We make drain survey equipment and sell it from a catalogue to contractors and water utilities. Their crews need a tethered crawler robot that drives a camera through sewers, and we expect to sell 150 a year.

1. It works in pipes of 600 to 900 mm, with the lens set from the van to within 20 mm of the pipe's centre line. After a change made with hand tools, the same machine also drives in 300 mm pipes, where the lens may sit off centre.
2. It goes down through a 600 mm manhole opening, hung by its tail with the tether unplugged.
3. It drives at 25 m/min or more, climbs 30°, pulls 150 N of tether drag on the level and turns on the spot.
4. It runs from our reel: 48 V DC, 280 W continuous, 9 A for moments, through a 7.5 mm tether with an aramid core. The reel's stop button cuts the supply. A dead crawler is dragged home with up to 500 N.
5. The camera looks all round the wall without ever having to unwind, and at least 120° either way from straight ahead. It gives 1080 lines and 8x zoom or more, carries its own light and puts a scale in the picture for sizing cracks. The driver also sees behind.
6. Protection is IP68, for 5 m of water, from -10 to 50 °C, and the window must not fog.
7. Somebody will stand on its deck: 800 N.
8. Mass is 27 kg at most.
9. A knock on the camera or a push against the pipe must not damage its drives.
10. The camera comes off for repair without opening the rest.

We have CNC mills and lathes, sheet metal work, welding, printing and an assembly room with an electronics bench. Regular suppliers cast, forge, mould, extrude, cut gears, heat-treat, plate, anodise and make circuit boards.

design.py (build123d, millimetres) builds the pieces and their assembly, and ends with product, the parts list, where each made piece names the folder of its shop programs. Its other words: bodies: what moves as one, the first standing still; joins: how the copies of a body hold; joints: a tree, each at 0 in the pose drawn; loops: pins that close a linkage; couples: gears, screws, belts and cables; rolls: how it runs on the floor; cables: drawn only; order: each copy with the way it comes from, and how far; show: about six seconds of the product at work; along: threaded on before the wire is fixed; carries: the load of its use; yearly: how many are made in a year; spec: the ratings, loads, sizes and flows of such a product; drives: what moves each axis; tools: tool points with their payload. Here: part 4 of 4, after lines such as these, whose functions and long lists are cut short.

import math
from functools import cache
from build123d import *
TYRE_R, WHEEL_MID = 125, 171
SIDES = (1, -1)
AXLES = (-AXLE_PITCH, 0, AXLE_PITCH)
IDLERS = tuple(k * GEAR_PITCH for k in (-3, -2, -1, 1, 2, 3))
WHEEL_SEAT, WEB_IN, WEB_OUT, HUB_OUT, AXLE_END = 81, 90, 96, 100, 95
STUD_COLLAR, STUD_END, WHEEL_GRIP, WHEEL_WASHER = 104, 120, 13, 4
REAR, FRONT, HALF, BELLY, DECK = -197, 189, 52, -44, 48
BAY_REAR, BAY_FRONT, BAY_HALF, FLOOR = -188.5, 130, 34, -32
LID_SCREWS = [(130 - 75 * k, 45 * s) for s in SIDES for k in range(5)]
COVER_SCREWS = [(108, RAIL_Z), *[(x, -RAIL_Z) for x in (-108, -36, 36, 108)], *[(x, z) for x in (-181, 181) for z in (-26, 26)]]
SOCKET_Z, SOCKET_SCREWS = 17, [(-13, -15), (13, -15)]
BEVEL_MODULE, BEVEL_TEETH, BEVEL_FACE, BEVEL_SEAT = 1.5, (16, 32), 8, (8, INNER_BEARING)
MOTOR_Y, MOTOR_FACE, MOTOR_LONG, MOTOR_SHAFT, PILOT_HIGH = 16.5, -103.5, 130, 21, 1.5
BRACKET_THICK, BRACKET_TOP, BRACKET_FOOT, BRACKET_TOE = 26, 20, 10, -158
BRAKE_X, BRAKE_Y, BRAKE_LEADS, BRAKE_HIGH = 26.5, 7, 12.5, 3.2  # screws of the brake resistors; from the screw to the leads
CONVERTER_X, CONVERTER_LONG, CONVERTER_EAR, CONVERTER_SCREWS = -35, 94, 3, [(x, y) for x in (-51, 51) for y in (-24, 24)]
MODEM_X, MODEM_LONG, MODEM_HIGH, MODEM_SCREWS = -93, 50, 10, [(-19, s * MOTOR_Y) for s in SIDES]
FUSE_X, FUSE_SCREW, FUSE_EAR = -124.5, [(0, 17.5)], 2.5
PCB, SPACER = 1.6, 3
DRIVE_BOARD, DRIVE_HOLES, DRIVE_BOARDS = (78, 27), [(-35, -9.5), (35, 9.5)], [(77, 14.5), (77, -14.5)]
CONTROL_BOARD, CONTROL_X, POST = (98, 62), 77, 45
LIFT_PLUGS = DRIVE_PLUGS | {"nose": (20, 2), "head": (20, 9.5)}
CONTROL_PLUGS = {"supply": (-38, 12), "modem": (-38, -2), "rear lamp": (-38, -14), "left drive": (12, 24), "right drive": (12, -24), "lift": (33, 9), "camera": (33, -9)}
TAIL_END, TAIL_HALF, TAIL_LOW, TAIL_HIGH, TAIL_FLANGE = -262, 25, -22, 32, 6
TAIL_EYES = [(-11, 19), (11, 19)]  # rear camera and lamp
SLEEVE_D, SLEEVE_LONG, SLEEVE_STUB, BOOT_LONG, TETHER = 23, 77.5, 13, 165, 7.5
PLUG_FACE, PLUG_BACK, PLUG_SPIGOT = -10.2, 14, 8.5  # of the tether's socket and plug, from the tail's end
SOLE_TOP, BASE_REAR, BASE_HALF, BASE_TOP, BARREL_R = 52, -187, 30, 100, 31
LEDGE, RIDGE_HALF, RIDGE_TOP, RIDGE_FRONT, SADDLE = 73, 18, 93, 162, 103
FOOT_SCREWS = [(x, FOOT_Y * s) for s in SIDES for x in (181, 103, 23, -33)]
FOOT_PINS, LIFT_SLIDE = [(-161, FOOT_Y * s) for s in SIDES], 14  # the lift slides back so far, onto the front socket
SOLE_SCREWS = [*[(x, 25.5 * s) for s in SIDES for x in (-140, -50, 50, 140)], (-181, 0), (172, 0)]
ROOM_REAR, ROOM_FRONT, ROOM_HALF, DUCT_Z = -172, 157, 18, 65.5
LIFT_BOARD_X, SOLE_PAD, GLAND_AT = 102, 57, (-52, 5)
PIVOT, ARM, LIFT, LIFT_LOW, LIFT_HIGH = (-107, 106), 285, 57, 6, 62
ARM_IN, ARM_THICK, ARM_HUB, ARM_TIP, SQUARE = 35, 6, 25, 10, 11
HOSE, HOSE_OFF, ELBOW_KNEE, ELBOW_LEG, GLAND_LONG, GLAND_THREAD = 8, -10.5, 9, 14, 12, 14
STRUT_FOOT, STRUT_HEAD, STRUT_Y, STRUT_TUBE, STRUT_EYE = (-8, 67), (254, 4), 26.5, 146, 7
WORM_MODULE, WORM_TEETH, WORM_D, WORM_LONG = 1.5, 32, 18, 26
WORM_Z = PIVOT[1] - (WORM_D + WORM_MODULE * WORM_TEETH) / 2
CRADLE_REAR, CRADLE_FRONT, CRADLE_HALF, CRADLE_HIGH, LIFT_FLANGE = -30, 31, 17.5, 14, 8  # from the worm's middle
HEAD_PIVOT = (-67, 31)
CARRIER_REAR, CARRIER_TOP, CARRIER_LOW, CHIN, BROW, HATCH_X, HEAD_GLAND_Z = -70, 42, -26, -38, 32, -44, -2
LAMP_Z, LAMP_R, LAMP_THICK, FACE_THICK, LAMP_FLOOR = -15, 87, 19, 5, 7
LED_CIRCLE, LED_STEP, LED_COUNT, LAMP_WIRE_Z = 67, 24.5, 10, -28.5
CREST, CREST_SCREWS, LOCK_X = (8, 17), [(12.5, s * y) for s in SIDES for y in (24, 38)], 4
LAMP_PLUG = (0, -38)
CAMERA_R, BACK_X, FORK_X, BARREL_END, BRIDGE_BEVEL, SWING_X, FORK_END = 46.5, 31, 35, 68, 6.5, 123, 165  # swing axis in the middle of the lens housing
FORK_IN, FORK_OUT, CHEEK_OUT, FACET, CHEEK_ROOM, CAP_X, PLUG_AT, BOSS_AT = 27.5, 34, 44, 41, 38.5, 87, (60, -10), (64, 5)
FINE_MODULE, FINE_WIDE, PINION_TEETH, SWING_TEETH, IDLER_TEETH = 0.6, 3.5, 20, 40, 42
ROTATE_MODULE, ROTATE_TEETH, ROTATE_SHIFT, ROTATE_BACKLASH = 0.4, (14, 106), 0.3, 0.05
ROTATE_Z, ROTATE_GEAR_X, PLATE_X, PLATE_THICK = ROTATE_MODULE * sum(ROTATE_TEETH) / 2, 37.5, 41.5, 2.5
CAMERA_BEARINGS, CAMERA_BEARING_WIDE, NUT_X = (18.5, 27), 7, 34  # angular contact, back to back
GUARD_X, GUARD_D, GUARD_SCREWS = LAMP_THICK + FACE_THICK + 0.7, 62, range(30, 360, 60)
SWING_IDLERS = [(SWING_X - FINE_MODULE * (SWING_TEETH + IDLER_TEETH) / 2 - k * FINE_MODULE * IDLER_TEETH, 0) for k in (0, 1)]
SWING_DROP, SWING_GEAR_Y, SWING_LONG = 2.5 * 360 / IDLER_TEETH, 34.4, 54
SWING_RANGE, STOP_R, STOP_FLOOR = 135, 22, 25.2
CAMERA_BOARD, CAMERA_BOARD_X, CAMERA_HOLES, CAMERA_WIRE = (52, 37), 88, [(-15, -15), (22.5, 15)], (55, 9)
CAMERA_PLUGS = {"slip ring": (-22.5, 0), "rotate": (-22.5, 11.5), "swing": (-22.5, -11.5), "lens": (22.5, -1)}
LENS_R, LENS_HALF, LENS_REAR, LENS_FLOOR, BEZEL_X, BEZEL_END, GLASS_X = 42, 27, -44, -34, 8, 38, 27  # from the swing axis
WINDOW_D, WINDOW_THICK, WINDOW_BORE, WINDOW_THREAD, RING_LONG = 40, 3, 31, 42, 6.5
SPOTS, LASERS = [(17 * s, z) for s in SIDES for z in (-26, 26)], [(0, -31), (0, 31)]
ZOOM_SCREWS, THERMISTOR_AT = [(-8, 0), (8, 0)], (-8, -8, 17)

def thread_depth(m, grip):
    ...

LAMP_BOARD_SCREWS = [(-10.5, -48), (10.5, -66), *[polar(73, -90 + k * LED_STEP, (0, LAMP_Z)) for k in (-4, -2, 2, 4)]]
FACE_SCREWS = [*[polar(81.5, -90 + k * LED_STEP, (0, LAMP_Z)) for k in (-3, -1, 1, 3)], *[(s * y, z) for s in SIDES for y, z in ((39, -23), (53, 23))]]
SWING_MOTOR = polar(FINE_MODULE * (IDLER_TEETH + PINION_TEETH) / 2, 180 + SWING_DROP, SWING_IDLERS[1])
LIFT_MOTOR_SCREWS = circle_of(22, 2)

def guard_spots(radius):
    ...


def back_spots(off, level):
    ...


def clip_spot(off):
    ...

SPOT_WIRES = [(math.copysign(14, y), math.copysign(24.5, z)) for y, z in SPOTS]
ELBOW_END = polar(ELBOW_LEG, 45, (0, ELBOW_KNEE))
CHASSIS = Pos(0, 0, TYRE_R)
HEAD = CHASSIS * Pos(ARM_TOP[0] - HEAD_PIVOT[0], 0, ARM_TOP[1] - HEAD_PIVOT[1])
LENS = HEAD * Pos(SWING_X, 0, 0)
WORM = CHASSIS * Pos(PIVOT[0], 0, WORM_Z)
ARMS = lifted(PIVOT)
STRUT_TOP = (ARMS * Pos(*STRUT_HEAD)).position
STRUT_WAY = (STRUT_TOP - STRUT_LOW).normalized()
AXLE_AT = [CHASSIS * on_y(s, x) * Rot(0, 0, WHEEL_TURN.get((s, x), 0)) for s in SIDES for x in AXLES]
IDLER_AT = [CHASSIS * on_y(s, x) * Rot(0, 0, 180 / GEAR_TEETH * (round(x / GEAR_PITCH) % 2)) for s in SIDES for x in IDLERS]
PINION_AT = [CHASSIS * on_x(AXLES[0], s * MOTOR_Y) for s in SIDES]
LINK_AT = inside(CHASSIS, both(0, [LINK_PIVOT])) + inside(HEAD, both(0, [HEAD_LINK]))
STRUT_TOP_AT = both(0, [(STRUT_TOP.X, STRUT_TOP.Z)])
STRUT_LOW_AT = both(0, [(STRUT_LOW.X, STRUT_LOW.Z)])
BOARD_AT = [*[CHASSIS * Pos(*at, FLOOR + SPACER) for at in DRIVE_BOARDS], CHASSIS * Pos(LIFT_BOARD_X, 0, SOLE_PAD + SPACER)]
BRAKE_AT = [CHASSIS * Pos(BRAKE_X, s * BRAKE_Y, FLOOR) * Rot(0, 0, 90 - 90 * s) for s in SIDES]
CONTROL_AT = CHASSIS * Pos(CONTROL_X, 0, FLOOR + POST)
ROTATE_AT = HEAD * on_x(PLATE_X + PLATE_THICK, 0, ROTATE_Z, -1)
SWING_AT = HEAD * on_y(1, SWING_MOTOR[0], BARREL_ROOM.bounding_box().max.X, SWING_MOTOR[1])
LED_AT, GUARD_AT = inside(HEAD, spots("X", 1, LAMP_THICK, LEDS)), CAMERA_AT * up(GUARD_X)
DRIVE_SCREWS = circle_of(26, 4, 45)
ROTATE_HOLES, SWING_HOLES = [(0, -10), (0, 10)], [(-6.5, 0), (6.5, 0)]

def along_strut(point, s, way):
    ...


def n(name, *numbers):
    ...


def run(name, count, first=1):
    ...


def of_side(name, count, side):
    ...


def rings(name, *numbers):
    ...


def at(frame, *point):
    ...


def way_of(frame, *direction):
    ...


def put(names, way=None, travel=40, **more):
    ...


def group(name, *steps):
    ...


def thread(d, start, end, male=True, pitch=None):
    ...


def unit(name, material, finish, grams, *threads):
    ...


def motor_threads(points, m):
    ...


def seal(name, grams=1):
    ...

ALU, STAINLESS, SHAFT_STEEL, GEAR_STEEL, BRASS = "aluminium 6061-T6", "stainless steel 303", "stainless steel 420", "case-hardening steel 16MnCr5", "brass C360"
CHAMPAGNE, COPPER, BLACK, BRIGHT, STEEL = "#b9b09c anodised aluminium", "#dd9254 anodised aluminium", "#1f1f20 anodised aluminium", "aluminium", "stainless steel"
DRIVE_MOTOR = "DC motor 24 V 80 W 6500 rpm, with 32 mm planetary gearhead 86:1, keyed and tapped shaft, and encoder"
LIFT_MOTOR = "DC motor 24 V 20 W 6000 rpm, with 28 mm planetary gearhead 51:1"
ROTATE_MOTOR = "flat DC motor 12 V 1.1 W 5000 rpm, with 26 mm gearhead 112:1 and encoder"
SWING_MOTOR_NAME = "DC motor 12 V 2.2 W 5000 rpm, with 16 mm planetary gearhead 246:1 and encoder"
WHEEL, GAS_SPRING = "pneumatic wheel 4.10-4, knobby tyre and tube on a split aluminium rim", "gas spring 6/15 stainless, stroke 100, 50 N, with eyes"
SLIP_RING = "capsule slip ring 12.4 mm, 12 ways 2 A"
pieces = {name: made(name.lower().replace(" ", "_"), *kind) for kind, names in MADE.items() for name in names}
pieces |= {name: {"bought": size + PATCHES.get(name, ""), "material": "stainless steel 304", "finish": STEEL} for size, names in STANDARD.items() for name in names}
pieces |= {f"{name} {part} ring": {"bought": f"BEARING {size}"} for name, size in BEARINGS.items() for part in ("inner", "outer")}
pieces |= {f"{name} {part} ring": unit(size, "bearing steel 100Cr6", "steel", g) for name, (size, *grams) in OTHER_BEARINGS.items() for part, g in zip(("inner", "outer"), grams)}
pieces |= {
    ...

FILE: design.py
    "Lift tolerance ring": unit("tolerance ring 25x27x12, slips at 32 N m", "stainless spring steel 301", STEEL, 3),
    "Rotate tolerance ring": unit("tolerance ring 17x19x3.5, slips at 1.2 N m", "stainless spring steel 301", STEEL, 0.4), "Swing tolerance ring": unit("tolerance ring 8x10x3.5, slips at 0.8 N m", "stainless spring steel 301", STEEL, 0.2),
    "Drive motor": unit(DRIVE_MOTOR, "steel C45", "blackened steel", 520, *motor_threads(DRIVE_SCREWS, 3)),
    "Drive motor shaft": unit(DRIVE_MOTOR, "steel C45", "steel", 15, thread(3, (0, 0, MOTOR_SHAFT), (0, 0, MOTOR_SHAFT - 9), False)),
    "Lift motor": unit(LIFT_MOTOR, "steel C45", "blackened steel", 300, *motor_threads(LIFT_MOTOR_SCREWS, 2.5)), "Lift motor shaft": unit(LIFT_MOTOR, "steel C45", "steel", 7),
    "Rotate motor": unit(ROTATE_MOTOR, "steel C45", "steel", 30, *motor_threads(ROTATE_HOLES, 2)), "Rotate motor shaft": unit(ROTATE_MOTOR, "steel C45", "steel", 0.6),
    "Swing motor": unit(SWING_MOTOR_NAME, "steel C45", "steel", 55, *motor_threads(SWING_HOLES, 2)), "Swing motor shaft": unit(SWING_MOTOR_NAME, "steel C45", "steel", 0.8),
    "Lift encoder ring": unit("absolute off-axis magnetic encoder, 30 mm bore", "steel C45", "blackened steel", 6), "Lift encoder head": unit("absolute off-axis magnetic encoder, 30 mm bore", "PA6", "black plastic", 1),
    "Power converter": unit("potted chassis-mount DC/DC converter with plug-ended leads, fused, 36-75 V to 24 V 400 W and, separately, 12 V 40 W", ALU, BRIGHT, 200), "Tether modem": unit("power-line modem and video switch module 48 V 4 W, with keyed sockets and 10 A through", "ABS", "black plastic", 40),
    "Brake resistor": unit("thick-film power resistor 10 ohm 50 W, TO-220, insulated, with plug-ended leads", "PBT-GF30", "black plastic", 4),
    "Fuse holder": unit("covered fuse holder 5x20, with fuse T3.15 A", "PBT-GF30", "black plastic", 4),
    "Drive relay": unit("sealed board relay 14x13x9.5, 12 V coil, changeover contact 10 A", "PBT-GF30", "black plastic", 4),
    "Fork grommet": seal("cable grommet 8.4x10", 0.3), "Lamp grommet": seal("cable grommet 3x5", 0.2), "Nose plug sleeve": seal("sealing sleeve 15.9x19x5", 0.4), "Tether grommet": seal("sealing sleeve 7.5x11.8x11.5", 0.7),
    "Board spacer": unit("spacer 3.2x6x3", "PA6", "white plastic", 0.1), "Thermal pad": unit("self-adhesive thermal gap pad 16x3.5, 5 W/mK", "silicone", "blue plastic", 2),
    "Strut spacer": unit("spacer 6.2x10x5", "PA6", "black plastic", 0.3),
    "Board post": unit("hexagon standoff M3x45, male and female", BRASS, "brass", 9, thread(3, (0, 0, 0), (0, 0, -6)), thread(3, (0, 0, POST), (0, 0, POST - 8), False)),
    "Tyre": unit(WHEEL, "rubber NR", "#232325 rubber", 850), "Inner tube": unit(WHEEL, "rubber", "#3a342c rubber", 170),
    "Outer rim": unit(WHEEL, "aluminium 5052-H32", "#dbe8f2 paint", 96), "Inner rim": unit(WHEEL, "aluminium 5052-H32", "#dbe8f2 paint", 96),
    "Gas spring tube": unit(GAS_SPRING, "stainless steel 316", "black paint", 70), "Gas spring rod": unit(GAS_SPRING, "stainless steel 316", "chrome", 38),
    "Arm bush": unit("flanged polymer bush 12x14x7", "acetal (POM)", "dark grey plastic", 0.7), "Link bush": unit("flanged polymer bush 8x10x5", "acetal (POM)", "dark grey plastic", 0.4),
    "Thrust washer": unit("thrust washer PTFE 15x22x0.4", "PTFE", "black plastic", 0.2), "Screw cap": unit("cover plug for M4 counterbores", "rubber EPDM", "dark grey rubber", 0.3),
    "Fill valve": unit("gas fill valve M6 with O-ring and sealing cap", "stainless steel 316", STEEL, 14, thread(6, (0, 0, 0), (0, 0, -6))),
    "Fill plug": unit("self-closing gas fill valve M5 with O-ring, slotted", "stainless steel 316", STEEL, 1.5, thread(5, (0, 0, 0), (0, 0, -2.5))),
    "Duct plug": unit("flush self-closing gas fill valve M8, with thread sealant", "stainless steel 316", STEEL, 2.5, thread(8, (0, 0, 0), (0, 0, -7))),
    "Front socket": unit("sealed bulkhead socket for a D hole, 16 pins 5 A, keyed, IP68", "stainless steel 316", STEEL, 30), "Nose plug": unit("sealed float-mount plug with collar and locating lug, 16 pins 5 A, keyed, IP68", "stainless steel 316", STEEL, 15),
    "Camera socket": unit("sealed socket insert with a plug-in header, 10 pins 3 A, keyed", "PBT-GF30", "black plastic", 5), "Camera plug": unit("plug insert, 10 pins 3 A, keyed", "PBT-GF30", "black plastic", 5),
    "Tether socket": unit("sealed bulkhead socket M20x1.5, 6 pins 10 A, keyed, IP68", "stainless steel 316", STEEL, 22, thread(20, (0, 0, -10.2), (0, 0, -18))),
    "Tether plug": unit("sealed cable plug, 6 pins 10 A, keyed, potted onto the tether's aramid, IP68", "stainless steel 316", STEEL, 14),
    "Rear camera": unit("bullet camera M12, 2.1 megapixels, 12 V 1 W, IP68", "stainless steel 316", STEEL, 14, thread(12, (0, 0, 0), (0, 0, -10))),
    "Rear lamp": unit("LED lamp M12, 12 V 2 W, IP68", "stainless steel 316", STEEL, 10, thread(12, (0, 0, 0), (0, 0, -10))),
    "Elbow gland": unit("elbow gland M14x1.5 for an 8 mm hose, IP68", BRASS, "brass", 28, thread(GLAND_THREAD, (0, 0, 0), (0, 0, -6))), "Carrier gland": unit("gland M14x1.5 for an 8 mm hose, IP68", BRASS, "nickel", 19, thread(GLAND_THREAD, (0, 0, 0), (0, 0, -6))),
    "Cable clip": unit("sliding clip for an 8 mm hose, with M3 insert", "PA6", "black plastic", 2, thread(3, (0, 0, 0), (0, 0, -5.2), False)),
    "Lamp lens": unit("flanged LED collimator lens 17 mm with O-ring groove, 30 degrees", "PC", "clear", 1.5),
    "Slip ring stator": unit(SLIP_RING, "PC", "black plastic", 6), "Slip ring rotor": unit(SLIP_RING, "PC", "black plastic", 2),
    "Zoom camera block": unit("10x zoom camera block, 1920 x 1080, 12 V 3 W", "PC", "black plastic", 80, *[thread(2.5, (LENS_FLOOR, *p), (LENS_FLOOR + 6, *p), False) for p in ZOOM_SCREWS]),
    "Window": unit("toughened glass disc 40x3", "glass", "clear", 9.5), "Window heater": unit("PTC foil ring heater 12 V 2 W, self-limiting at 45 C", "PET", "#b07020 plastic", 0.3),
    "Lens thermistor": unit("NTC thermistor 10k, 3 mm", "PET", "black plastic", 0.1), "Swing magnet": unit("SmCo disc magnet 6x3", "steel C45", "nickel", 0.7),
    "Spot lamp": unit("sealed LED spot 11 mm, 12 V 3 W", "PC", "clear", 2), "Laser": unit("laser module 8 mm, 12 V, class 2", BRASS, "nickel", 4),
}
pieces["Tether sleeve"]["threads"] = [thread(20, (0, 0, -10), (0, 0, -3)), thread(16, (0, 0, SLEEVE_LONG + 3), (0, 0, SLEEVE_LONG + SLEEVE_STUB))]
pieces["Boot collar"]["threads"] = [thread(16, (0, 0, 3), (0, 0, 14.5), False)]
pieces["Tail housing"]["threads"] = [thread(20, (TAIL_END + 3, 0, 0), (TAIL_END + 18, 0, 0), False)]
pieces["Rear axle"]["threads"] = pieces["Plain axle"]["threads"] = [thread(8, (0, 0, AXLE_END), (0, 0, AXLE_END - thread_depth(8, WHEEL_GRIP)), False)]
pieces["Wheel stud"]["threads"] = [thread(8, (0, 0, AXLE_END - 2), (0, 0, AXLE_END - WHEEL_GRIP)), thread(8, (0, 0, STUD_END), (0, 0, STUD_END - thread_depth(8, WHEEL_GRIP)), False)]
pieces["Spindle"]["threads"] = [thread(20, (0, 0, NUT_X), (0, 0, ROTATE_GEAR_X), pitch=1)]
pieces["Spindle nut"]["threads"] = [thread(20, (0, 0, NUT_X), (0, 0, ROTATE_GEAR_X - 0.2), False, 1)]
pieces["Bezel"]["threads"] = [thread(WINDOW_THREAD, (BEZEL_END, 0, 0), (GLASS_X + WINDOW_THICK - 0.5, 0, 0), False, 1)]
pieces["Window ring"]["threads"] = [thread(WINDOW_THREAD, (0, 0, 0), (0, 0, RING_LONG), pitch=1)]
pieces["Pivot bolt"]["threads"] = [thread(8, (0, 0, -2.5), (0, 0, -12))]
pieces["Carrier"]["threads"] = [thread(8, (HEAD_PIVOT[0], s * BASE_HALF, HEAD_PIVOT[1]), (HEAD_PIVOT[0], s * (BASE_HALF - 14), HEAD_PIVOT[1]), False) for s in SIDES]

X, Y, Z, BACK, DOWN = (1, 0, 0), (0, 1, 0), (0, 0, 1), (-1, 0, 0), (0, 0, -1)
OUT, IN, HAND = [(0, 1, 0), (0, -1, 0)], [(0, -1, 0), (0, 1, 0)], ("left", "right")
bodies, joints, couples, joins, loops, wheels = {"frame": n("Chassis")}, [], [], [], [], []


def hinge(name, on, moves, place, axis, copies, **more):
    bodies[moves] = copies
    joints.append({"name": name, "type": "hinge", "on": on, "moves": moves, "at": list(place), "axis": list(axis), **more})


def couple(follows, drive, ratio, *between):
    couples.append({"follows": follows, "drive": drive, "ratio": ratio, "between": list(between)})


def join(kind, first, second):
    joins.extend([a, b, kind] for a, b in zip(first, second * len(first) if len(second) == 1 else second))


# Bearings, lip seals and bought bushes that are pressed in have their nominal sizes here; their own tolerances make them tight
axle_steps, cover_steps, wheel_steps = [], [], []
for side, hand in enumerate(HAND):
    train, cover = {}, n(f"{hand.title()} cover")
    for k, place in enumerate(("Rear", "Middle", "Front")):
        i, e = 3 * side + k + 1, 2 * side + k // 2 + 1
        shaft = n("Rear axle", side + 1) if k == 0 else n("Plain axle", 2 * side + k)
        name, key_way, wheel_key = f"{hand} drive" if k == 0 else f"{hand} {place.lower()} axle", way_of(AXLE_AT[i - 1], 1, 0, 0), n("Wheel key", i)
        small = n("Small rim", i) + n("Small tyre", i) + n("Wheel hub", i) + run("Hub screw", 3, 3 * i - 2)
        large = n("Tyre", e) + n("Inner tube", e) + n("Outer rim", e) + n("Inner rim", e)
        turning = shaft + n("Axle gear", i) + n("Gear key", i) + n("Inner axle bearing inner ring", i) + n("Outer axle bearing inner ring", i) + wheel_key + small + n("Wheel washer", i) + n("Wheel screw", i)
        if k != 1:
            turning += n("Wheel stud", e) + n("Extension hub", e) + run("Hub dowel", 3, 3 * e - 2) + large + run("Rim bolt", 4, 4 * e - 3) + run("Rim nut", 4, 4 * e - 3)
            wheels.append([name, f"Tyre-{e}"])
            join("press", run("Hub dowel", 3, 3 * e - 2), n("Extension hub", e))
            join("glue", n("Wheel stud", e), shaft)  # screwed in with high-strength thread lock, which holds harder than the wheel screw's patch
        if k == 0:
            turning += n("Bevel wheel", side + 1) + n("Bevel key", side + 1) + n("Bevel clip", side + 1)
        hinge(name, "frame", f"{hand} {place.lower()} wheel", AXLE_AT[i - 1].position, Y, turning)
        train[AXLES[k]] = (name, f"Axle gear-{i}")
        join("press", n("Axle gear", i) + n("Gear key", i) + wheel_key + n("Inner axle bearing inner ring", i) + n("Outer axle bearing inner ring", i), shaft)
        join("press", n("Axle seal", i, i + 6), cover)
        join("overmould", n("Small tyre", i), n("Small rim", i))
        # the bearings are pressed onto the axle by their inner rings, and then slide into chassis and cover
        fitted = [put(shaft), put(n("Gear key", i), key_way, 15), put(n("Axle gear", i), IN[side], 60), put(rings("Inner axle bearing", i), IN[side], 45), put(rings("Outer axle bearing", i), OUT[side], 40)]
        if k == 0:
            axle_steps += [put(n("Bevel wheel", side + 1), path=[[0, -SIDES[side] * 2, 0], [0, 0, 80]]), group(f"axle {i}", *fitted, put(n("Bevel key", side + 1), key_way, 10)), put([f"@axle {i}"], OUT[side], 55),
                           put(n("Bevel clip", side + 1), Z, 70)]
        else:
            axle_steps += [group(f"axle {i}", *fitted), put([f"@axle {i}"], OUT[side], 25)]
        wheel_steps += [put(wheel_key, key_way, 8), group(f"small wheel {i}", put(small[:1]), put(small[1:2], OUT[side], 50), put(small[2:3], OUT[side]), put(small[3:], OUT[side], 30)),  # the tyre is moulded on
                        put([f"@small wheel {i}"], OUT[side], 60)]
        if k != 1:
            wheel_steps += [put(n("Wheel stud", e), OUT[side], 40),
                            group(f"large wheel {e}", put(n("Extension hub", e)), put(run("Hub dowel", 3, 3 * e - 2), IN[side], 15), put(large, OUT[side], 70), put(run("Rim bolt", 4, 4 * e - 3), IN[side], 50),
                                  put(run("Rim nut", 4, 4 * e - 3), OUT[side], 45)),
                            put([f"@large wheel {e}"], OUT[side], 40)]
        wheel_steps += [put(n("Wheel washer", i), OUT[side], 100), put(n("Wheel screw", i), OUT[side], 110)]
    for k, x in enumerate(IDLERS):
        i = 6 * side + k + 1
        hinge(f"{hand} idler {k + 1}", "frame", f"{hand} idler gear {k + 1}", IDLER_AT[i - 1].position, Y, n("Idler gear", i) + n("Idler bearing outer ring", i))
        train[x] = (f"{hand} idler {k + 1}", f"Idler gear-{i}")
        join("press", n("Idler bearing outer ring", i), n("Idler gear", i))
        join("press", n("Idler bearing inner ring", i) + n("Chassis"), n("Idler pin", i))
        axle_steps += [group(f"idler {i}", put(n("Idler gear", i)), put(rings("Idler bearing", i), OUT[side], 15), put(n("Idler pin", i), OUT[side], 25)), put([f"@idler {i}"], OUT[side], 30)]
    chain = [train[x] for x in sorted(train)]
    for (drive, first), (follows, second) in zip(chain, chain[1:]):
        couple(follows, drive, -1, second, first)
    hinge(f"{hand} motor", "frame", f"{hand} pinion", PINION_AT[side].position, X, n("Bevel pinion", side + 1) + n("Drive motor shaft", side + 1) + n("Pinion screw", side + 1))
    couple(f"{hand} motor", f"{hand} drive", -SIDES[side] * BEVEL_TEETH[1] / BEVEL_TEETH[0], f"Bevel pinion-{side + 1}", f"Bevel wheel-{side + 1}")
    join("press", n("Bevel key", side + 1), n("Rear axle", side + 1))
    join("press", of_side("Cover dowel", 2, side), n("Chassis"))
    cover_steps += [put(of_side("Cover dowel", 2, side) + n("Cover seal", side + 1), OUT[side], 20),
                    group(f"{hand} cover", put(cover), put(run("Axle seal", 3, 3 * side + 1), OUT[side], 20),
                          put(run("Axle seal", 3, 3 * side + 7), OUT[side], 20), put(n("Fill valve", side + 1), OUT[side], 15)),
                    put([f"@{hand} cover"], OUT[side], 70), put(of_side("Cover screw", len(COVER_SCREWS), side), OUT[side], 20), put(n("Side rail", side + 1), OUT[side], 20), put(of_side("Rail screw", 3, side), OUT[side], 25)]

LIFT_AXIS = (0, -1, 0)
hinge("lift", "frame", "arms", ARMS.position, LIFT_AXIS, run("Lift arm", 2) + n("Lift shaft") + n("Clutch hub") + n("Lift tolerance ring") + n("Worm wheel") + n("Clutch circlip") + n("Lift key") + n("Lift encoder ring") + run("Wheel spacer", 2) + run("Lift bearing inner ring", 2) + run("Grit shield", 2)
      + run("Arm cap", 2) + run("Arm screw", 2) + n("Arm shroud") + run("Shroud screw", 9) + n("Cable clip") + run("Arm bush", 2) + run("Upper strut stud", 2) + run("Strut spacer", 2) + run("Strut screw", 2), range=[LIFT_LOW - LIFT, LIFT_HIGH - LIFT])
hinge("lift motor", "frame", "worm", WORM.position, X, n("Worm") + n("Worm set screw") + n("Lift motor shaft") + n("Worm rear bearing inner ring") + n("Worm front bearing inner ring"))
couple("lift motor", "lift", -WORM_TEETH, "Worm-1", "Worm wheel-1")
hinge("level", "arms", "head", at(HEAD, HEAD_PIVOT[0], 0, HEAD_PIVOT[1]), LIFT_AXIS, n("Carrier") + n("Carrier lid") + n("Hatch seal") + run("Hatch screw", 2) + run("Carrier screw", 2) + n("Carrier gland") + n("Carrier seal") + run("Pivot bolt", 2) + run("Pivot spacer", 2)
      + n("Link stud", 3, 4) + n("Link washer", 3, 4) + n("Link screw", 3, 4) + n("Lamp housing") + run("Lamp screw", 4) + n("Lamp board") + run("Lamp board screw", len(LAMP_BOARD_SCREWS)) + n("Lamp grommet") + n("Lamp seal") + n("Lamp face") + run("Lamp lens", LED_COUNT)
      + run("Lamp lens O-ring", LED_COUNT) + run("Lamp face screw", len(FACE_SCREWS)) + n("Lamp crest") + run("Crest screw", len(CREST_SCREWS)) + n("Camera socket") + n("Camera lock screw") + n("Spindle") + n("Camera plug") + n("Spindle O-ring") + run("Rotate bearing inner ring", 2)
      + n("Spindle nut") + n("Rotate tolerance ring") + n("Rotate gear") + n("Slip ring stator"))
for side, (hand, s) in enumerate(zip(HAND, SIDES)):
    hinge(f"{hand} link pivot", "frame", f"{hand} link", at(LINK_AT[side], 0, 0, ARM_IN + 2), LIFT_AXIS, n("Lattice link", side + 1) + n("Link bush", side + 1, side + 3))
    loops.append({"between": [f"{hand} link", "head"], "at": at(LINK_AT[side + 2], 0, 0, ARM_IN + 2), "axis": list(Y)})
    hinge(f"{hand} strut pivot", "frame", f"{hand} strut rod", at(STRUT_LOW_AT[side], 0, 0, STRUT_Y), LIFT_AXIS, n("Gas spring rod", side + 1))
    bodies[f"{hand} strut tube"] = n("Gas spring tube", side + 1)
    joints.append({"name": f"{hand} strut stroke", "type": "slide", "on": f"{hand} strut rod", "moves": f"{hand} strut tube", "at": at(along_strut(STRUT_TOP, s, -1), 0, 0, STRUT_TUBE), "axis": list(STRUT_WAY), "range": [-90, 10]})
    loops.append({"between": [f"{hand} strut tube", "arms"], "at": at(STRUT_TOP_AT[side], 0, 0, STRUT_Y), "axis": list(Y)})
    join("press", n("Link bush", side + 1, side + 3), n("Lattice link", side + 1))
hinge("rotate", "head", "camera", HEAD.position, X, n("Camera fork") + n("Camera back") + n("Guard ring") + run("Guard screw", len(GUARD_SCREWS)) + n("Rotate seal") + run("Rotate bearing outer ring", 2) + n("Slip ring rotor") + n("Motor plate") + run("Motor plate screw", 2)
      + run("Motor plate dowel", 2) + n("Rotate motor") + run("Rotate motor screw", 2) + n("Barrel seal") + run("Back screw", 4) + n("Swing motor") + run("Swing motor screw", 2) + run("Swing idler pin", 2) + run("Swing bush", 2) + run("Swing seal", 2)
      + n("Fork grommet") + n("Camera board") + run("Camera board screw", 2) + n("Left cheek") + n("Right cheek") + run("Cheek seal", 2) + run("Cheek screw", 8) + run("Cheek tip screw", 8) + n("Swing stop screw") + run("Cheek cap", 2) + run("Cap screw", 2) + n("Fill plug"))
hinge("rotate motor", "camera", "rotate pinion", ROTATE_AT.position, X, n("Rotate pinion") + n("Rotate motor shaft"))
couple("rotate motor", "rotate", ROTATE_TEETH[1] / ROTATE_TEETH[0], "Rotate pinion-1", "Rotate gear-1")
hinge("swing", "camera", "lens", LENS.position, LIFT_AXIS, n("Lens housing") + n("Drive trunnion") + n("Cable trunnion") + n("Swing gear") + n("Swing tolerance ring") + run("Thrust washer", 2) + n("Swing magnet") + n("Zoom camera block") + n("Lens thermistor")
      + run("Sealing washer", 2) + run("Zoom block screw", 2) + n("Bezel seal") + n("Bezel") + run("Bezel screw", 4) + n("Window seal") + n("Window") + n("Window ring") + n("Window heater") + run("Spot lamp", 4) + run("Laser", 2),
      range=[-SWING_RANGE, SWING_RANGE])  # the stop screw meets 3 degrees further on
for k, (x, _) in enumerate(SWING_IDLERS):
    hinge(f"swing idler {k + 1}", "camera", f"swing idler gear {k + 1}", at(HEAD, x, SWING_GEAR_Y, 0), LIFT_AXIS, n("Swing idler", k + 1))
hinge("swing motor", "camera", "swing pinion", SWING_AT.position, LIFT_AXIS, n("Camera pinion") + n("Swing motor shaft"))
couple("swing idler 1", "swing", -SWING_TEETH / IDLER_TEETH, "Swing idler-1", "Swing gear-1")
couple("swing idler 2", "swing idler 1", -1, "Swing idler-2", "Swing idler-1")
couple("swing motor", "swing idler 2", -IDLER_TEETH / PINION_TEETH, "Camera pinion-1", "Swing idler-2")

join("press", n("Bracket dowel") + n("Lamp grommet"), n("Chassis") + n("Lamp housing"))
join("press", run("Pinion needle bearing", 4), n("Motor bracket"))
join("press", n("Nose plug") + n("Nose block"), n("Nose plug sleeve"))
join("press", run("Foot pin", 2), n("Sole plate"))
join("press", run("Screw cap", 4) + run("Lift seal", 2) + run("Lift bearing outer ring", 2), n("Lift base"))
join("press", run("Lift bearing inner ring", 2) + n("Lift key"), n("Lift shaft"))
join("press", n("Worm rear bearing inner ring") + n("Worm front bearing inner ring"), n("Worm"))
join("press", n("Worm rear bearing outer ring") + n("Worm front bearing outer ring") + run("Cradle dowel", 2), n("Worm cradle"))
join("press", run("Arm bush", 2), run("Lift arm", 2))
join("press", n("Rotate seal") + run("Rotate bearing outer ring", 2) + run("Motor plate dowel", 2), n("Camera back"))
join("press", run("Rotate bearing inner ring", 2), n("Spindle"))
join("press", run("Swing idler pin", 2) + run("Swing bush", 2) + n("Fork grommet"), n("Camera fork"))
join("press", n("Clutch hub") + n("Worm wheel"), n("Lift tolerance ring"))
join("snap", n("Clutch circlip"), n("Clutch hub"))
join("press", n("Spindle") + n("Rotate gear"), n("Rotate tolerance ring"))
join("press", n("Drive trunnion") + n("Swing gear"), n("Swing tolerance ring"))
join("press", n("Cable boot") + n("Tether grommet"), n("Boot collar"))
join("weld", run("Handle stay", 2), n("Tow handle"))  # TIG butt welds, dressed flush
join("glue", n("Drive trunnion") + n("Cable trunnion"), n("Lens housing"))  # retaining compound, which also seals
join("glue", n("Rotate pinion") + n("Camera pinion"), n("Rotate motor shaft") + n("Swing motor shaft"))
join("glue", n("Camera socket") + n("Lift encoder ring") + n("Lift encoder head") + n("Slip ring rotor") + n("Window heater") + n("Swing magnet") + n("Lens thermistor"),
     n("Lamp housing") + n("Clutch hub") + n("Worm cradle") + n("Motor plate") + n("Window") + n("Lens housing") + n("Zoom camera block"))
join("glue", n("Camera plug") + n("Slip ring stator"), n("Spindle"))
join("glue", n("Rear camera") + n("Rear lamp") + n("Tether socket"), n("Tail housing"))  # screwed in with thread sealant
join("glue", run("Pivot bolt", 2) + n("Spindle nut"), n("Carrier", 1, 1) + n("Spindle"))  # screwed on with thread lock
join("glue", run("Thermal pad", 3), n("Chassis", 1, 1) + n("Sole plate"))
join("glue", run("Drive relay", 2), run("Drive board", 2))  # soldered
join("glue", run("Spot lamp", 4) + run("Laser", 2), n("Bezel"))  # potted, each on the floor of its bore


def sides(*steps):
    """The same steps on the left and on the right: (piece, copies a side, travel)."""
    return [put(rings(name, side + 1) if name.endswith("bearing") else of_side(name, count, side), OUT[side], travel) for side in (0, 1) for name, count, travel in steps]


def board_steps(k):
    fitted = [put(n("Lift board"), Z, 90)]
    if k <= len(DRIVE_BOARDS):
        fitted = [group(f"drive board {k}", put(n("Drive board", k)), put(n("Drive relay", k), Z, 10)), put([f"@drive board {k}"], Z, 90)]
    return [put(run("Board spacer", 2, 2 * k - 1) + n("Thermal pad", k), Z, 90), *fitted, put(run("Drive board screw", 2, 2 * k - 1), Z, 90)]


SHROUD_WAY = way_of(ARMS * back_spots(0, 0)[-1], 0, 0, 1)
order = [
    put(n("Chassis")), *axle_steps, *cover_steps,
    put(n("Power converter") + run("Brake resistor", 2), Z, 90), put(run("Converter screw", 4) + run("Brake resistor screw", 2), Z, 90),
    group("drives", put(n("Motor bracket")), put(n("Pinion needle bearing", 1, 2), BACK, 15), put(n("Pinion needle bearing", 3, 4), X, 15), *[put(n("Drive motor", k) + n("Drive motor shaft", k), X, 35) for k in (1, 2)],
          put(run("Drive motor screw", 8), BACK, 35), put(run("Bevel pinion", 2), BACK, 30), put(run("Pinion screw", 2), BACK, 30)),
    put(["@drives"], path=[[11, 0, 0], [0, 0, 90]]), put(n("Bracket dowel") + run("Bracket screw", 2), Z, 90),
    put(n("Tether modem") + n("Fuse holder"), Z, 40), put(run("Module screw", 2) + n("Fuse holder screw"), Z, 40),
    *board_steps(1), *board_steps(2), put(run("Board post", 4), Z, 90), put(n("Control board"), Z, 45), put(run("Control board screw", 4), Z, 45),
    group("socket", put(n("Front socket")), put(n("Socket O-ring"), BACK, 20)), put(["@socket"], X, 35), put(n("Socket plate"), X, 15), put(run("Socket screw", 2), X, 15),
    group("tail", put(n("Tail housing")), put(n("Tether socket"), X, 70), put(n("Rear camera") + n("Rear lamp"), BACK, 40), put(n("Tail seal"), X, 10)), put(["@tail"], BACK, 30), put(run("Tail screw", 4), BACK, 20),
    put(n("Lid seal"), Z, 15), put(n("Deck lid"), Z, 25), put(run("Lid screw", len(LID_SCREWS)), Z, 25),
    group("lift",
          put(n("Lift base")), put(n("Elbow gland"), Z, 15), put(n("Duct plug"), X, 15),
          group("worm wheel", put(n("Clutch hub")), put(n("Lift encoder ring"), Y, 10), put(n("Lift tolerance ring"), IN[0], 20), put(n("Worm wheel"), IN[0], 20), put(n("Clutch circlip"), IN[0], 10)),
          put(["@worm wheel"], DOWN, 90),
          group("lift shaft", put(n("Lift shaft")), put(n("Lift key"), way_of(ARMS, 1, 0, 0), 10)), put(["@lift shaft"], Y, 80),
          *sides(("Wheel spacer", 1, 45), ("Lift bearing", 1, 30), ("Lift seal", 1, 25), ("Grit shield", 1, 20)),
          group("lift drive",
                put(n("Worm cradle")), put(rings("Worm rear bearing"), X, 70), put(n("Lift encoder head") + run("Cradle dowel", 2), Z, 10),
                group("worm", put(n("Worm")), put(rings("Worm front bearing"), X, 15)), put(["@worm"], X, 70), put(n("Worm shim"), X, 10),
                group("lift motor", put(n("Motor flange")), put(n("Lift motor") + n("Lift motor shaft"), X, 30), put(run("Lift motor screw", 2), BACK, 25)), put(["@lift motor"], X, 25),
                put(run("Flange screw", 4), X, 20), put(n("Worm set screw"), Z, 20)),  # the set screw comes last, so that no thrust rests on the gearhead
          put(["@lift drive"], DOWN, 55), put(run("Cradle screw", 4), DOWN, 50),
          group("nose", put(n("Nose block")), put(n("Nose plug sleeve"), BACK, 10), put(n("Nose plug"), BACK, 15), put(n("Plug plate"), BACK, 20), put(run("Plug plate screw", 2), BACK, 12),
                put(n("Nose seal"), Z, 10)),  # its leads are fed through the duct, and then latched into their plugs
          put(["@nose"], DOWN, 25), put(run("Nose screw", 4), Z, 25), put(run("Screw cap", 4), Z, 10),
          group("sole", put(n("Sole plate")), put(run("Foot pin", 2), DOWN, 15), *board_steps(3), put(n("Sole seal"), Z, 25)), put(["@sole"], path=[[0, 0, -22], [-10, 0, 0], [0, 0, -20]]), put(run("Sole screw", len(SOLE_SCREWS)), DOWN, 15)),
    put(["@lift"], path=[[LIFT_SLIDE, 0, 0], [0, 0, 30]]), put(run("Foot screw", len(FOOT_SCREWS)), Z, 65), *sides(("Base clamp", 1, 15), ("Clamp screw", 2, 15)), put(run("Clamp foot screw", 2), Z, 65),
    *[step for side, hand in enumerate(HAND) for step in (
        group(f"{hand} strut", put(n("Gas spring tube", side + 1) + n("Gas spring rod", side + 1)), put(n("Lower strut stud", side + 1), IN[side], 15), put(n(f"{hand.title()} strut bracket"), OUT[side], 10),
              put(n("Strut bracket screw", 4 * side + 1), OUT[side], 15)),
        put([f"@{hand} strut"], OUT[side], 25), put(run("Strut bracket screw", 3, 4 * side + 2), OUT[side], 15),
        group(f"{hand} arm", put(n("Lift arm", side + 1)), put(n("Arm bush", side + 1), IN[side], 15)), put([f"@{hand} arm"], OUT[side], 15), put(n("Arm cap", side + 1), OUT[side], 10), put(n("Arm screw", side + 1), OUT[side], 20),
        put(n("Strut spacer", side + 1), X, 20), put(n("Upper strut stud", side + 1), path=[[0, -SIDES[side] * 25, 0], [-40, 0, 25]]), put(n("Strut screw", side + 1), OUT[side], 15))],
    group("head",
          put(n("Carrier")), *sides(("Carrier screw", 1, 10)), put(n("Carrier gland"), BACK, 15), put(n("Carrier seal"), X, 10),
          group("lamp", put(n("Lamp housing")), put(n("Camera socket") + n("Lamp grommet"), BACK, 30), put(n("Lamp board"), X, 25), put(run("Lamp board screw", len(LAMP_BOARD_SCREWS)) + n("Lamp seal"), X, 25)), put(["@lamp"], X, 35), put(run("Lamp screw", 4), X, 35),
          group("lamp face", put(n("Lamp face")), *[step for k in range(1, LED_COUNT + 1) for step in (group(f"lamp lens {k}", put(n("Lamp lens", k)), put(n("Lamp lens O-ring", k), X, 8)), put([f"@lamp lens {k}"], BACK, 10))]),
          put(["@lamp face"], X, 15), put(run("Lamp face screw", len(FACE_SCREWS)), X, 15),
          put(n("Lamp crest") + n("Hatch seal"), Z, 15), put(run("Crest screw", len(CREST_SCREWS)), Z, 30), put(n("Carrier lid"), Z, 15), put(run("Hatch screw", 2), Z, 15)),
    put(["@head"], X, 60), put(run("Pivot spacer", 2), Z, 30), *sides(("Pivot bolt", 1, 35)),
    *[step for side, hand in enumerate(HAND) for step in (
        put(n("Link stud", side + 1, side + 3), OUT[side], 15), group(f"{hand} link", put(n("Lattice link", side + 1)), put(n("Link bush", side + 1, side + 3), IN[side], 10)), put([f"@{hand} link"], OUT[side], 15),
        put(n("Link washer", side + 1, side + 3), OUT[side], 10), put(n("Link screw", side + 1, side + 3), OUT[side], 25))],
    group("shroud", put(n("Arm shroud")), put(n("Cable clip"), [-v for v in SHROUD_WAY], 10), put(n("Shroud screw", 9), SHROUD_WAY, 10)), put(["@shroud"], SHROUD_WAY, 30),
    put(n("Shroud screw", 2, 3, 4, 6, 7, 8), SHROUD_WAY, 12), put(n("Shroud screw", 1, 5), way_of(ARMS * back_spots(0, 0)[0], 0, 0, 1), 12),
    group("camera",
          put(n("Camera fork")), put(n("Fork grommet"), IN[0], 12), put(n("Swing motor") + n("Swing motor shaft"), IN[0], 75), put(run("Swing motor screw", 2) + run("Swing idler pin", 2), Y, 15),
          group("lens", put(n("Lens housing")), put(n("Swing magnet"), IN[0], 8), group("zoom block", put(n("Zoom camera block")), put(n("Lens thermistor"), Z, 5)), put(["@zoom block"], X, 50),
                put(run("Sealing washer", 2), BACK, 10), put(run("Zoom block screw", 2), BACK, 20), put(n("Bezel seal"), X, 25),
                group("bezel", put(n("Bezel")), put(n("Window seal"), X, 20), group("window", put(n("Window")), put(n("Window heater"), BACK, 5)), put(["@window"], X, 20), put(n("Window ring"), X, 15),
                      put(run("Spot lamp", 4) + run("Laser", 2), X, 20)),
                put(["@bezel"], X, 25), put(run("Bezel screw", 4), X, 40)),
          put(["@lens"], X, 95), put(run("Thrust washer", 2), X, 60), *sides(("Swing seal", 1, 12), ("Swing bush", 1, 12)), put(n("Drive trunnion"), Y, 25), put(n("Cable trunnion"), IN[0], 25), put(n("Swing stop screw"), Y, 12),
          put(n("Swing tolerance ring"), Y, 10), put(n("Swing gear"), Y, 10), put(n("Swing idler", 1), Y, 10), put(n("Swing idler", 2), Y, 10), put(n("Camera pinion"), Y, 10),
          put(n("Camera board"), IN[0], 10), put(run("Camera board screw", 2), IN[0], 10),
          group("rotate drive",
                put(n("Camera back")), put(n("Guard ring"), BACK, 25), *[put(n("Guard screw", k), way_of(GUARD_AT * place, 0, 0, 1), 15) for k, place in enumerate(guard_spots(0), 1)],
                put(run("Motor plate dowel", 2), X, 10), put(rings("Rotate bearing", 1), BACK, 15), put(n("Rotate seal"), BACK, 10),
                group("spindle", put(n("Spindle")), put(n("Camera plug"), BACK, 25), put(n("Slip ring stator") + n("Slip ring rotor"), X, 30), put(n("Spindle O-ring"), BACK, 12)), put(["@spindle"], BACK, 45),
                put(rings("Rotate bearing", 2), X, 25), put(n("Spindle nut"), X, 20), put(n("Rotate tolerance ring"), X, 15), put(n("Rotate gear"), X, 15),
                group("rotate motor", put(n("Motor plate")), put(n("Rotate motor") + n("Rotate motor shaft"), X, 12), put(run("Rotate motor screw", 2) + n("Rotate pinion"), BACK, 12)), put(["@rotate motor"], X, 15),
                put(run("Motor plate screw", 2), X, 25)),
          put(n("Barrel seal"), BACK, 10), put(["@rotate drive"], BACK, 40), put(run("Back screw", 4), BACK, 15),
          *[step for side, hand in enumerate(HAND) for step in (
              group(f"{hand} cheek", put(n(f"{hand.title()} cheek")), put(n("Cheek seal", side + 1), IN[side], 8), put(n("Cheek cap", side + 1), OUT[side], 8), put(n("Cap screw", side + 1), OUT[side], 10)),
              put([f"@{hand} cheek"], OUT[side], 12), put(of_side("Cheek screw", 4, side) + of_side("Cheek tip screw", 4, side), OUT[side], 15))],
          put(n("Fill plug"), Y, 10)),
    put(["@camera"], X, 50), put(n("Camera lock screw"), Z, 30),
    *wheel_steps,
    group("handle", put(n("Tow handle")), put(run("Handle stay", 2), X, 15)), put(["@handle"], BACK, 25), put(run("Handle screw", 2), BACK, 20), *sides(("Stay screw", 2, 15)),
    # sleeve, collar, grommet and boot are threaded onto the tether before its plug is potted
    group("tether plug", put(n("Tether plug")), put(n("Plug O-ring"), X, 10)), put(["@tether plug"], BACK, 100),
    group("sleeve", put(n("Tether sleeve")), put(n("Sleeve O-ring"), X, 15), put(n("Collar O-ring"), BACK, 15)), put(["@sleeve"], BACK, 100),
    put(n("Boot collar"), BACK, 20), put(n("Tether grommet"), BACK, 15), put(n("Cable boot"), BACK, 30),
]


def legs(body, frame, *points):
    return [(body, Vector(at(frame, *p))) for p in points]


def lead(d, *ways, finish="black rubber"):
    """A cable through the points; at each of them it heads midway between the way in and the way out."""
    points = [p for way in ways for p in way]
    runs = [(b - a).normalized() for (_, a), (_, b) in zip(points, points[1:])]
    heads = [(a + b).normalized() for a, b in zip(runs[:1] + runs, runs + runs[-1:])]
    return {"d": d, "finish": finish, "through": [[body, list(p), [round(v, 3) for v in head]] for (body, p), head in zip(points, heads)]}


def pair(d, apart, *ways):
    """A red and a black core, side by side."""
    return [lead(d, *[[(body, p + Vector(apart) * (s * d / 2)) for body, p in way] for way in ways], finish=finish) for s, finish in zip(SIDES, ("red rubber", "black rubber"))]


def bay(*points):
    return legs("frame", CHASSIS, *points)


def to_plug(board, plug, rise=14):
    """The last bit of a cable, down into a plug on a board."""
    return legs("frame", board, (*plug, PCB + rise - 4), (*plug, PCB))


def to_drive(k, name, rise=14):
    return to_plug(BOARD_AT[k], LIFT_PLUGS[name], rise)


def to_control(name):
    return to_plug(CONTROL_AT, CONTROL_PLUGS[name], 10)


def to_camera(name):
    u, v = CAMERA_PLUGS[name]
    return legs("camera", HEAD, (CAMERA_BOARD_X + u, -FORK_OUT - 2, v))


# Rails. 48 V, 6 A (9 A peak), arrives at the tail and passes through the modem to the converter; the reel makes up the tether's drop, and its stop button cuts the supply, and with it every drive.
#   24 V 17 A, from the converter: the two wheel drive boards (6.5 A peak each) and, through the 3.15 A fuse and the nose plug, the lift board (1.5 A) and the lamp board (0.5 A).
#   12 V 3 A, from the converter: the control board with the rear lamp (1 A fuse) and, through nose plug, lift board and slip ring, the camera board (1.8 A). The modem feeds the rear camera.
#   3.3 V, from a regulator on the control board and on the camera board: logic, encoders, tilt, pressure and Hall sensors.
# The converter can't take current back: above 26 V a chopper on each drive board switches a 10 ohm resistor on the chassis floor across the rail (2.6 A, 68 W), and lets go at 25.5 V.
# When the supply goes, a relay on each drive board drops out and shorts the motor. Its coil takes 12 V through the signal lead, since rolling wheels can hold up the 24 V.
# Each drive board takes its motor and encoder, and PWM from the control board, which also dims the lamp board. The lift board's bridge chops at 1.5 A, which holds the lift to 25 N m; its encoder lies on the clutch hub, and so stays true after a slip.
# The camera board hangs on the CAN bus, drives the rotate and swing motors with a current limit and reads their encoders. Its tilt sensor gives the roll angle, and its Hall sensor the swing's home.
#   Through the hollow trunnion it feeds zoom block, spots, lasers and window heater, and it dims the spots when the thermistor on the zoom block reads 55 C. The blue coax takes the video to the modem.
# Chassis, lift with lamp, and camera are filled to 0.7 bar, each by its own valve; each has a pressure sensor that warns of a leak.
MOTOR_END, LIFT_MOTOR_END, WIRE_Y = MOTOR_FACE + MOTOR_LONG, PIVOT[0] + CRADLE_FRONT + LIFT_FLANGE + 105, -FORK_OUT - 2.2
MODEM_TOP, MODEM_FRONT, LEADS_X, LEADS_Z = BRACKET_TOP + MODEM_HIGH, MODEM_X + MODEM_LONG / 2, CONVERTER_X + CONVERTER_LONG / 2, FLOOR + 10
BOOT_TIP = TAIL_END - SLEEVE_LONG - 9 - BOOT_LONG
ELBOW_AT = CHASSIS * Pos(*GLAND_AT, SADDLE) * Pos(ELBOW_END[0], 0, ELBOW_END[1]) * Rot(0, 45, 0)
ON_FLOOR = TETHER / 2 - TYRE_R
cables = [
    lead(TETHER, bay((TAIL_END - PLUG_BACK, 0, 0), (BOOT_TIP + 30, 0, 0), (BOOT_TIP, 0, 0), (BOOT_TIP - 12, 0, 0), (-566, -22, -12), (-584, -66, -46), (-574, -104, -92), (-535, -122, ON_FLOOR + 3), (-500, -125, ON_FLOOR),
                     (-450, -119, ON_FLOOR), (-397, -91, ON_FLOOR), (-340, -30, ON_FLOOR), (-300, 60, ON_FLOOR)), finish="#f58a1f rubber"),
    # the tail's leads plug into the top of the modem, and into the control board
    lead(3.5, bay((TAIL_END + 26, 0, -2), (-225, 0, -1), (-192, 0, 4), (-168, 0, 19), (-142, 0, 35), (-120, 0, 39), (-106, 0, 36), (-100, 0, MODEM_TOP)), finish="red rubber"),
    lead(2, bay((TAIL_END + 26, 3, 3), (-225, 3.5, 3), (-192, 4, 7), (-168, 4, 21), (-142, 4, 35), (-120, 4.5, 38), (-106, 5, 35), (-100, 5, MODEM_TOP))),
    lead(2, bay((TAIL_END + 30, *TAIL_EYES[0]), (-222, -10, 18), (-192, -4, 13), (-168, -4, 22), (-142, -4, 35), (-120, -4.5, 38), (-106, -5, 35), (-100, -5, MODEM_TOP))),

    *pair(1.2, Y, bay((TAIL_END + 22, *TAIL_EYES[1]), (-228, 10, 18), (-192, 3, 14), (-168, 6, 27), (-140, 8, 39), (-100, 8, 40), (-50, 3, 36), (10, -11, 30), (32, -14, 28)), to_control("rear lamp")),
    lead(2, bay((MODEM_FRONT, -6, 25), (-50, -6, 26), (15, -3, 28), (32, -2, 28)), to_control("modem")),
    # modem to converter, converter to boards; 24 V through the fuse, 12 V with the return, signals and video to the front socket
    lead(3.5, bay((MODEM_FRONT, 0, 25), (-50, 0, 24), (0, 0, 17), (24, 0, 9), (33, 0, -4), (30, 0, -16), (21, 0, LEADS_Z), (LEADS_X, 0, LEADS_Z)), finish="red rubber"),
    lead(2, bay((LEADS_X, 21, LEADS_Z), (21, 21, LEADS_Z + 1), (29, 20.5, -15), (38, 23, -6), (44, 29.5, 3), (46, 32.5, 11), (46, 32.5, 17), (43, 26, 27), (39.5, 16, 28)), to_control("supply"), finish="yellow rubber"),
    *[lead(3, bay((LEADS_X, y, LEADS_Z), (22, y, LEADS_Z + 1), (32, y + 2, -12), (41, y + 4, -9)), to_drive(k, "supply"), finish="red rubber") for k, (_, y) in enumerate(DRIVE_BOARDS)],
    lead(2, bay((LEADS_X, -5, LEADS_Z), (21, -5, LEADS_Z), (30, -4.5, -16), (33, -4, -3), (25, -3.5, 10.5), (8, -5, 18.5), (-40, -11, 28), (-66, -11, 33), (-105, -11, 35), (-119, -10, 35), (FUSE_X, -9, MODEM_TOP)), finish="red rubber"),
    lead(2, bay((FUSE_X, 9, MODEM_TOP), (-119, 10, 35), (-105, 11, 35), (-66, 11, 33), (-40, 11, 28), (8, 5, 18.5), (25, 3.5, 10.5), (45, 1, 5), (110, -2, 3), (126, -2, 8), (140, -2, 13), (FRONT - 24, -2, SOCKET_Z - 4)), finish="red rubber"),
    lead(3, bay((LEADS_X, 5, LEADS_Z), (22, 5, LEADS_Z + 1), (40, 4, -10), (60, 2, -4), (110, 1.5, 2), (126, 1.5, 8), (140, 1.5, 13), (FRONT - 24, 1.5, SOCKET_Z - 4))),
    lead(1.5, bay((MODEM_FRONT, 6, 25), (-50, 6, 26), (15, 5.5, 27), (60, 4, 28), (116, 1, 26), (130, 0, 24), (FRONT - 24, 0, SOCKET_Z + 6)), finish="blue rubber"),
    *[lead(2, to_control(name)[::-1], bay((116, 0.7 * CONTROL_PLUGS[name][1], 26), (130, 0.4 * CONTROL_PLUGS[name][1], 23), (FRONT - 24, 0.3 * CONTROL_PLUGS[name][1], SOCKET_Z + 3))) for name in ("lift", "camera")],
    # wheel drives: motor, encoder, signals
    *[cable for k, (s, hand) in enumerate(zip(SIDES, HAND)) for cable in (
        lead(3, bay((MOTOR_END, s * MOTOR_Y, -3), (38, s * 15.5, -2), (52, s * 14.5, -5)), to_drive(k, "motor")),
        lead(2, bay((MOTOR_END, s * MOTOR_Y, 6), (40, s * MOTOR_Y, 5), (85, s * 15, 0), (105, s * 14.5 - 2.5, -10)), to_drive(k, "encoder"), finish="grey rubber"),
        lead(1, to_control(f"{hand} drive")[::-1], bay((89, s * 28, 24.5), (89, s * 32.5, 20), (89, s * 32.5, 9), (98, s * 14.5 - 4, -10)), to_drive(k, "signal"), finish="grey rubber"))],
    *[core for k, s in enumerate(SIDES) for core in pair(1.2, BACK, legs("frame", BRAKE_AT[k], (0, BRAKE_LEADS, BRAKE_HIGH / 2), (0, BRAKE_LEADS + 4, 3)),
                                                        bay((BRAKE_X + 1, s * 27.5, -24), (BRAKE_X + 2, s * 30.5, -19), (34, s * 31.5, -15), (50, s * 29, -11), (75, s * 14.5 - 6, -9)), to_drive(k, "brake"))],
    # nose plug to the lift board, and from there to motor, encoder and head
    *[lead(2.5, bay((FRONT + 11.5, y, SOCKET_Z), (204.5, y, 18), (212, y, 28), (212, y, 54), (205, y, DUCT_Z - 0.8), (196, y, DUCT_Z + z), (190, y, DUCT_Z + z), (ROOM_FRONT + 3, y, DUCT_Z + z), (ROOM_FRONT - 2, y, DUCT_Z + z), *way), *end) for y, z, way, end in (
        (1.5, -0.9, [(140, 5, 78), (90, 4, 83), (78, 4, 81)], [to_drive(2, "supply")]),
        (-1.5, -0.9, [(144, -5, 75), (133, -8, 78)], [to_drive(2, "signal")]),
        (0, 1.7, [(146, 2, 75), (130, 2, 79)], [to_drive(2, "nose")]))],
    lead(2.5, bay((LIFT_MOTOR_END, 0, WORM_Z), (48, 0, 75), (76, -1, 80)), to_drive(2, "motor")),
    lead(1.5, bay((PIVOT[0] + 9, 9.5, 90), (-80, 9, 90), (-70, 5, 90), (-58, -7, 89), (-40, -11.5, 85.5), (50, -11.5, 85.5), (118, -6, 84), (132, -3, 80)), to_drive(2, "encoder"), finish="grey rubber"),
    lead(3, to_drive(2, "head")[::-1], bay((113, 10, 82), (90, 11.5, 85.5), (-20, 11.5, 85.5), (-40, 9, 88), (-50, 5.5, 93), (*GLAND_AT, SADDLE - 6))),
    # a hose carries the head's lead and its gas fill up the arm; it slides in the clip under the shroud as the lift moves
    lead(HOSE, legs("frame", ELBOW_AT, (0, 0, -7), (0, 0, 0), (0, 0, 3)), legs("arms", ARMS * clip_spot(0), *[(0, along, HOSE_OFF) for along in (-12, -6, 6, 12)]),
         legs("head", HEAD, *[(CARRIER_REAR - out, 0, HEAD_GLAND_Z) for out in (GLAND_LONG + 2, GLAND_LONG, 3)])),
    lead(3, legs("head", HEAD, (CARRIER_REAR - 2, 0, HEAD_GLAND_Z), (-55, 0, HEAD_GLAND_Z), (-25, 0, 0))),
    lead(2, legs("head", HEAD, (CARRIER_REAR + 6, 0, HEAD_GLAND_Z), (-54, 0, -4), (-30, 0, -17.5), (-13, 0, -19), (-8.5, 0, -24.5), (-2, 0, LAMP_WIRE_Z), (LAMP_FLOOR, 0, LAMP_WIRE_Z), (13, 0, -31), (14, 0, -36), (LAMP_FLOOR + PCB, *LAMP_PLUG))),
    # camera: plug to slip ring, slip ring and motors to the board, board to the lens housing
    lead(3, legs("head", HEAD, (2, 0, 0), (22, 0, 0))),
    lead(1.2, legs("camera", HEAD, (PLATE_X + PLATE_THICK, 0, 0), (46.5, -3, 2), (51, -16, 6), (54, -26, 7), (54.5, -33, 6.8), (57, WIRE_Y, 3), (61, WIRE_Y, 0)), to_camera("slip ring")),
    lead(1.2, legs("camera", HEAD, (58, -12.7, ROTATE_Z), (57.5, -18, 20), (56.5, -24, 12), (56.5, -28, 10.5), (56.5, -33.5, 10.5), (60, WIRE_Y, 11.5)), to_camera("rotate")),
    lead(1.2, legs("camera", HEAD, (SWING_MOTOR[0], 28 - SWING_LONG, SWING_MOTOR[1]), (SWING_MOTOR[0], -33, -7), (58, WIRE_Y, -10), (61, WIRE_Y, -11.5)), to_camera("swing")),
    *pair(1.2, Z, to_camera("lens"), legs("camera", HEAD, (SWING_X - 4, WIRE_Y - 0.8, -0.5)), legs("lens", LENS, (0, -33, 0), (0, -15, 0))),
    lead(1, legs("camera", HEAD, (PLATE_X + PLATE_THICK, 0, 1), (46.5, -3, 3.5), (50.5, -16, 8), (53, -26, 10.3), (53.3, -33.5, 10.8), (55, WIRE_Y, 15), (61, WIRE_Y, 19.2), (68, WIRE_Y, 19.4), (108, WIRE_Y, 19.4), (115, WIRE_Y, 19),
                 (122, WIRE_Y, 12), (SWING_X + 1.2, WIRE_Y - 0.8, 3.5)),
         legs("lens", LENS, (1.2, -33, 0), (1.2, -15, 0)), finish="blue rubber"),
    *[core for holes, deep in ((SPOT_WIRES, 9), (LASERS, 15)) for y, z in holes
      for core in pair(0.8, Y, legs("lens", LENS, (4, 0.7 * y, math.copysign(17, z)), (5, 0.9 * y, z - math.copysign(2.5, z)), (BEZEL_X + 1, y, z), (BEZEL_END - deep, y, z)))],
    *pair(0.8, Y, legs("lens", LENS, (6, 0, 14.7), (GLASS_X - 0.5, 0, 14.7))),
    *pair(0.6, X, legs("lens", LENS, (THERMISTOR_AT[0] + 1.5, THERMISTOR_AT[1], 18), (-1, -10, 18.3), (1, -15.3, 17.3), (1, -16, 12), (1, -16, 4))),
]
product = {
    "name": "Tethered pipe inspection crawler robot",
    "yearly": 150,
    "pieces": pieces,
    "bodies": bodies,
    "joins": joins,
    "joints": joints,
    "loops": loops,
    "couples": couples,
    "rolls": {"along": list(X), "wheels": wheels},
    "drives": [
        *[{"joint": f"{hand} drive", "by": [f"Drive motor-{k}", f"Drive motor shaft-{k}"], "rated": 12, "peak": 21, "speed": 227} for k, hand in enumerate(HAND, 1)],
        {"joint": "lift", "by": ["Lift motor-1", "Lift motor shaft-1"], "rated": 15, "peak": 25, "speed": 20},  # the worm locks itself
        {"joint": "rotate", "by": ["Rotate motor-1", "Rotate motor shaft-1"], "rated": 0.7, "peak": 1.2, "speed": 35},
        {"joint": "swing", "by": ["Swing motor-1", "Swing motor shaft-1"], "rated": 0.45, "peak": 0.8, "speed": 60},
    ],
    "tools": [{"on": "Window-1", "at": at(LENS, GLASS_X + WINDOW_THICK, 0, 0), "payload_kg": 0}],
    "cables": cables,
    "order": order,
    "show": [
        {"move": {"lift": -45}, "seconds": 1.2},
        {"light": True, "move": {"roll": 350}, "seconds": 1.3},
        {"move": {"lift": 0}, "seconds": 1.2},
        {"move": {"swing": 85}, "seconds": 0.8},
        {"move": {"rotate": 360}, "seconds": 1.8, "steady": True},
        {"move": {"swing": 0}, "seconds": 0.6},
    ],
    "carries": [{"on": ["Deck lid-1"], "newtons": 800}],
    "spec": {"grams": 27000, "volts": 48, "watts": 280, "ip": 68, "hot": {"Window heater-1": 45}, "use": "outdoor, wet", "celsius": [-10, 50]},
}
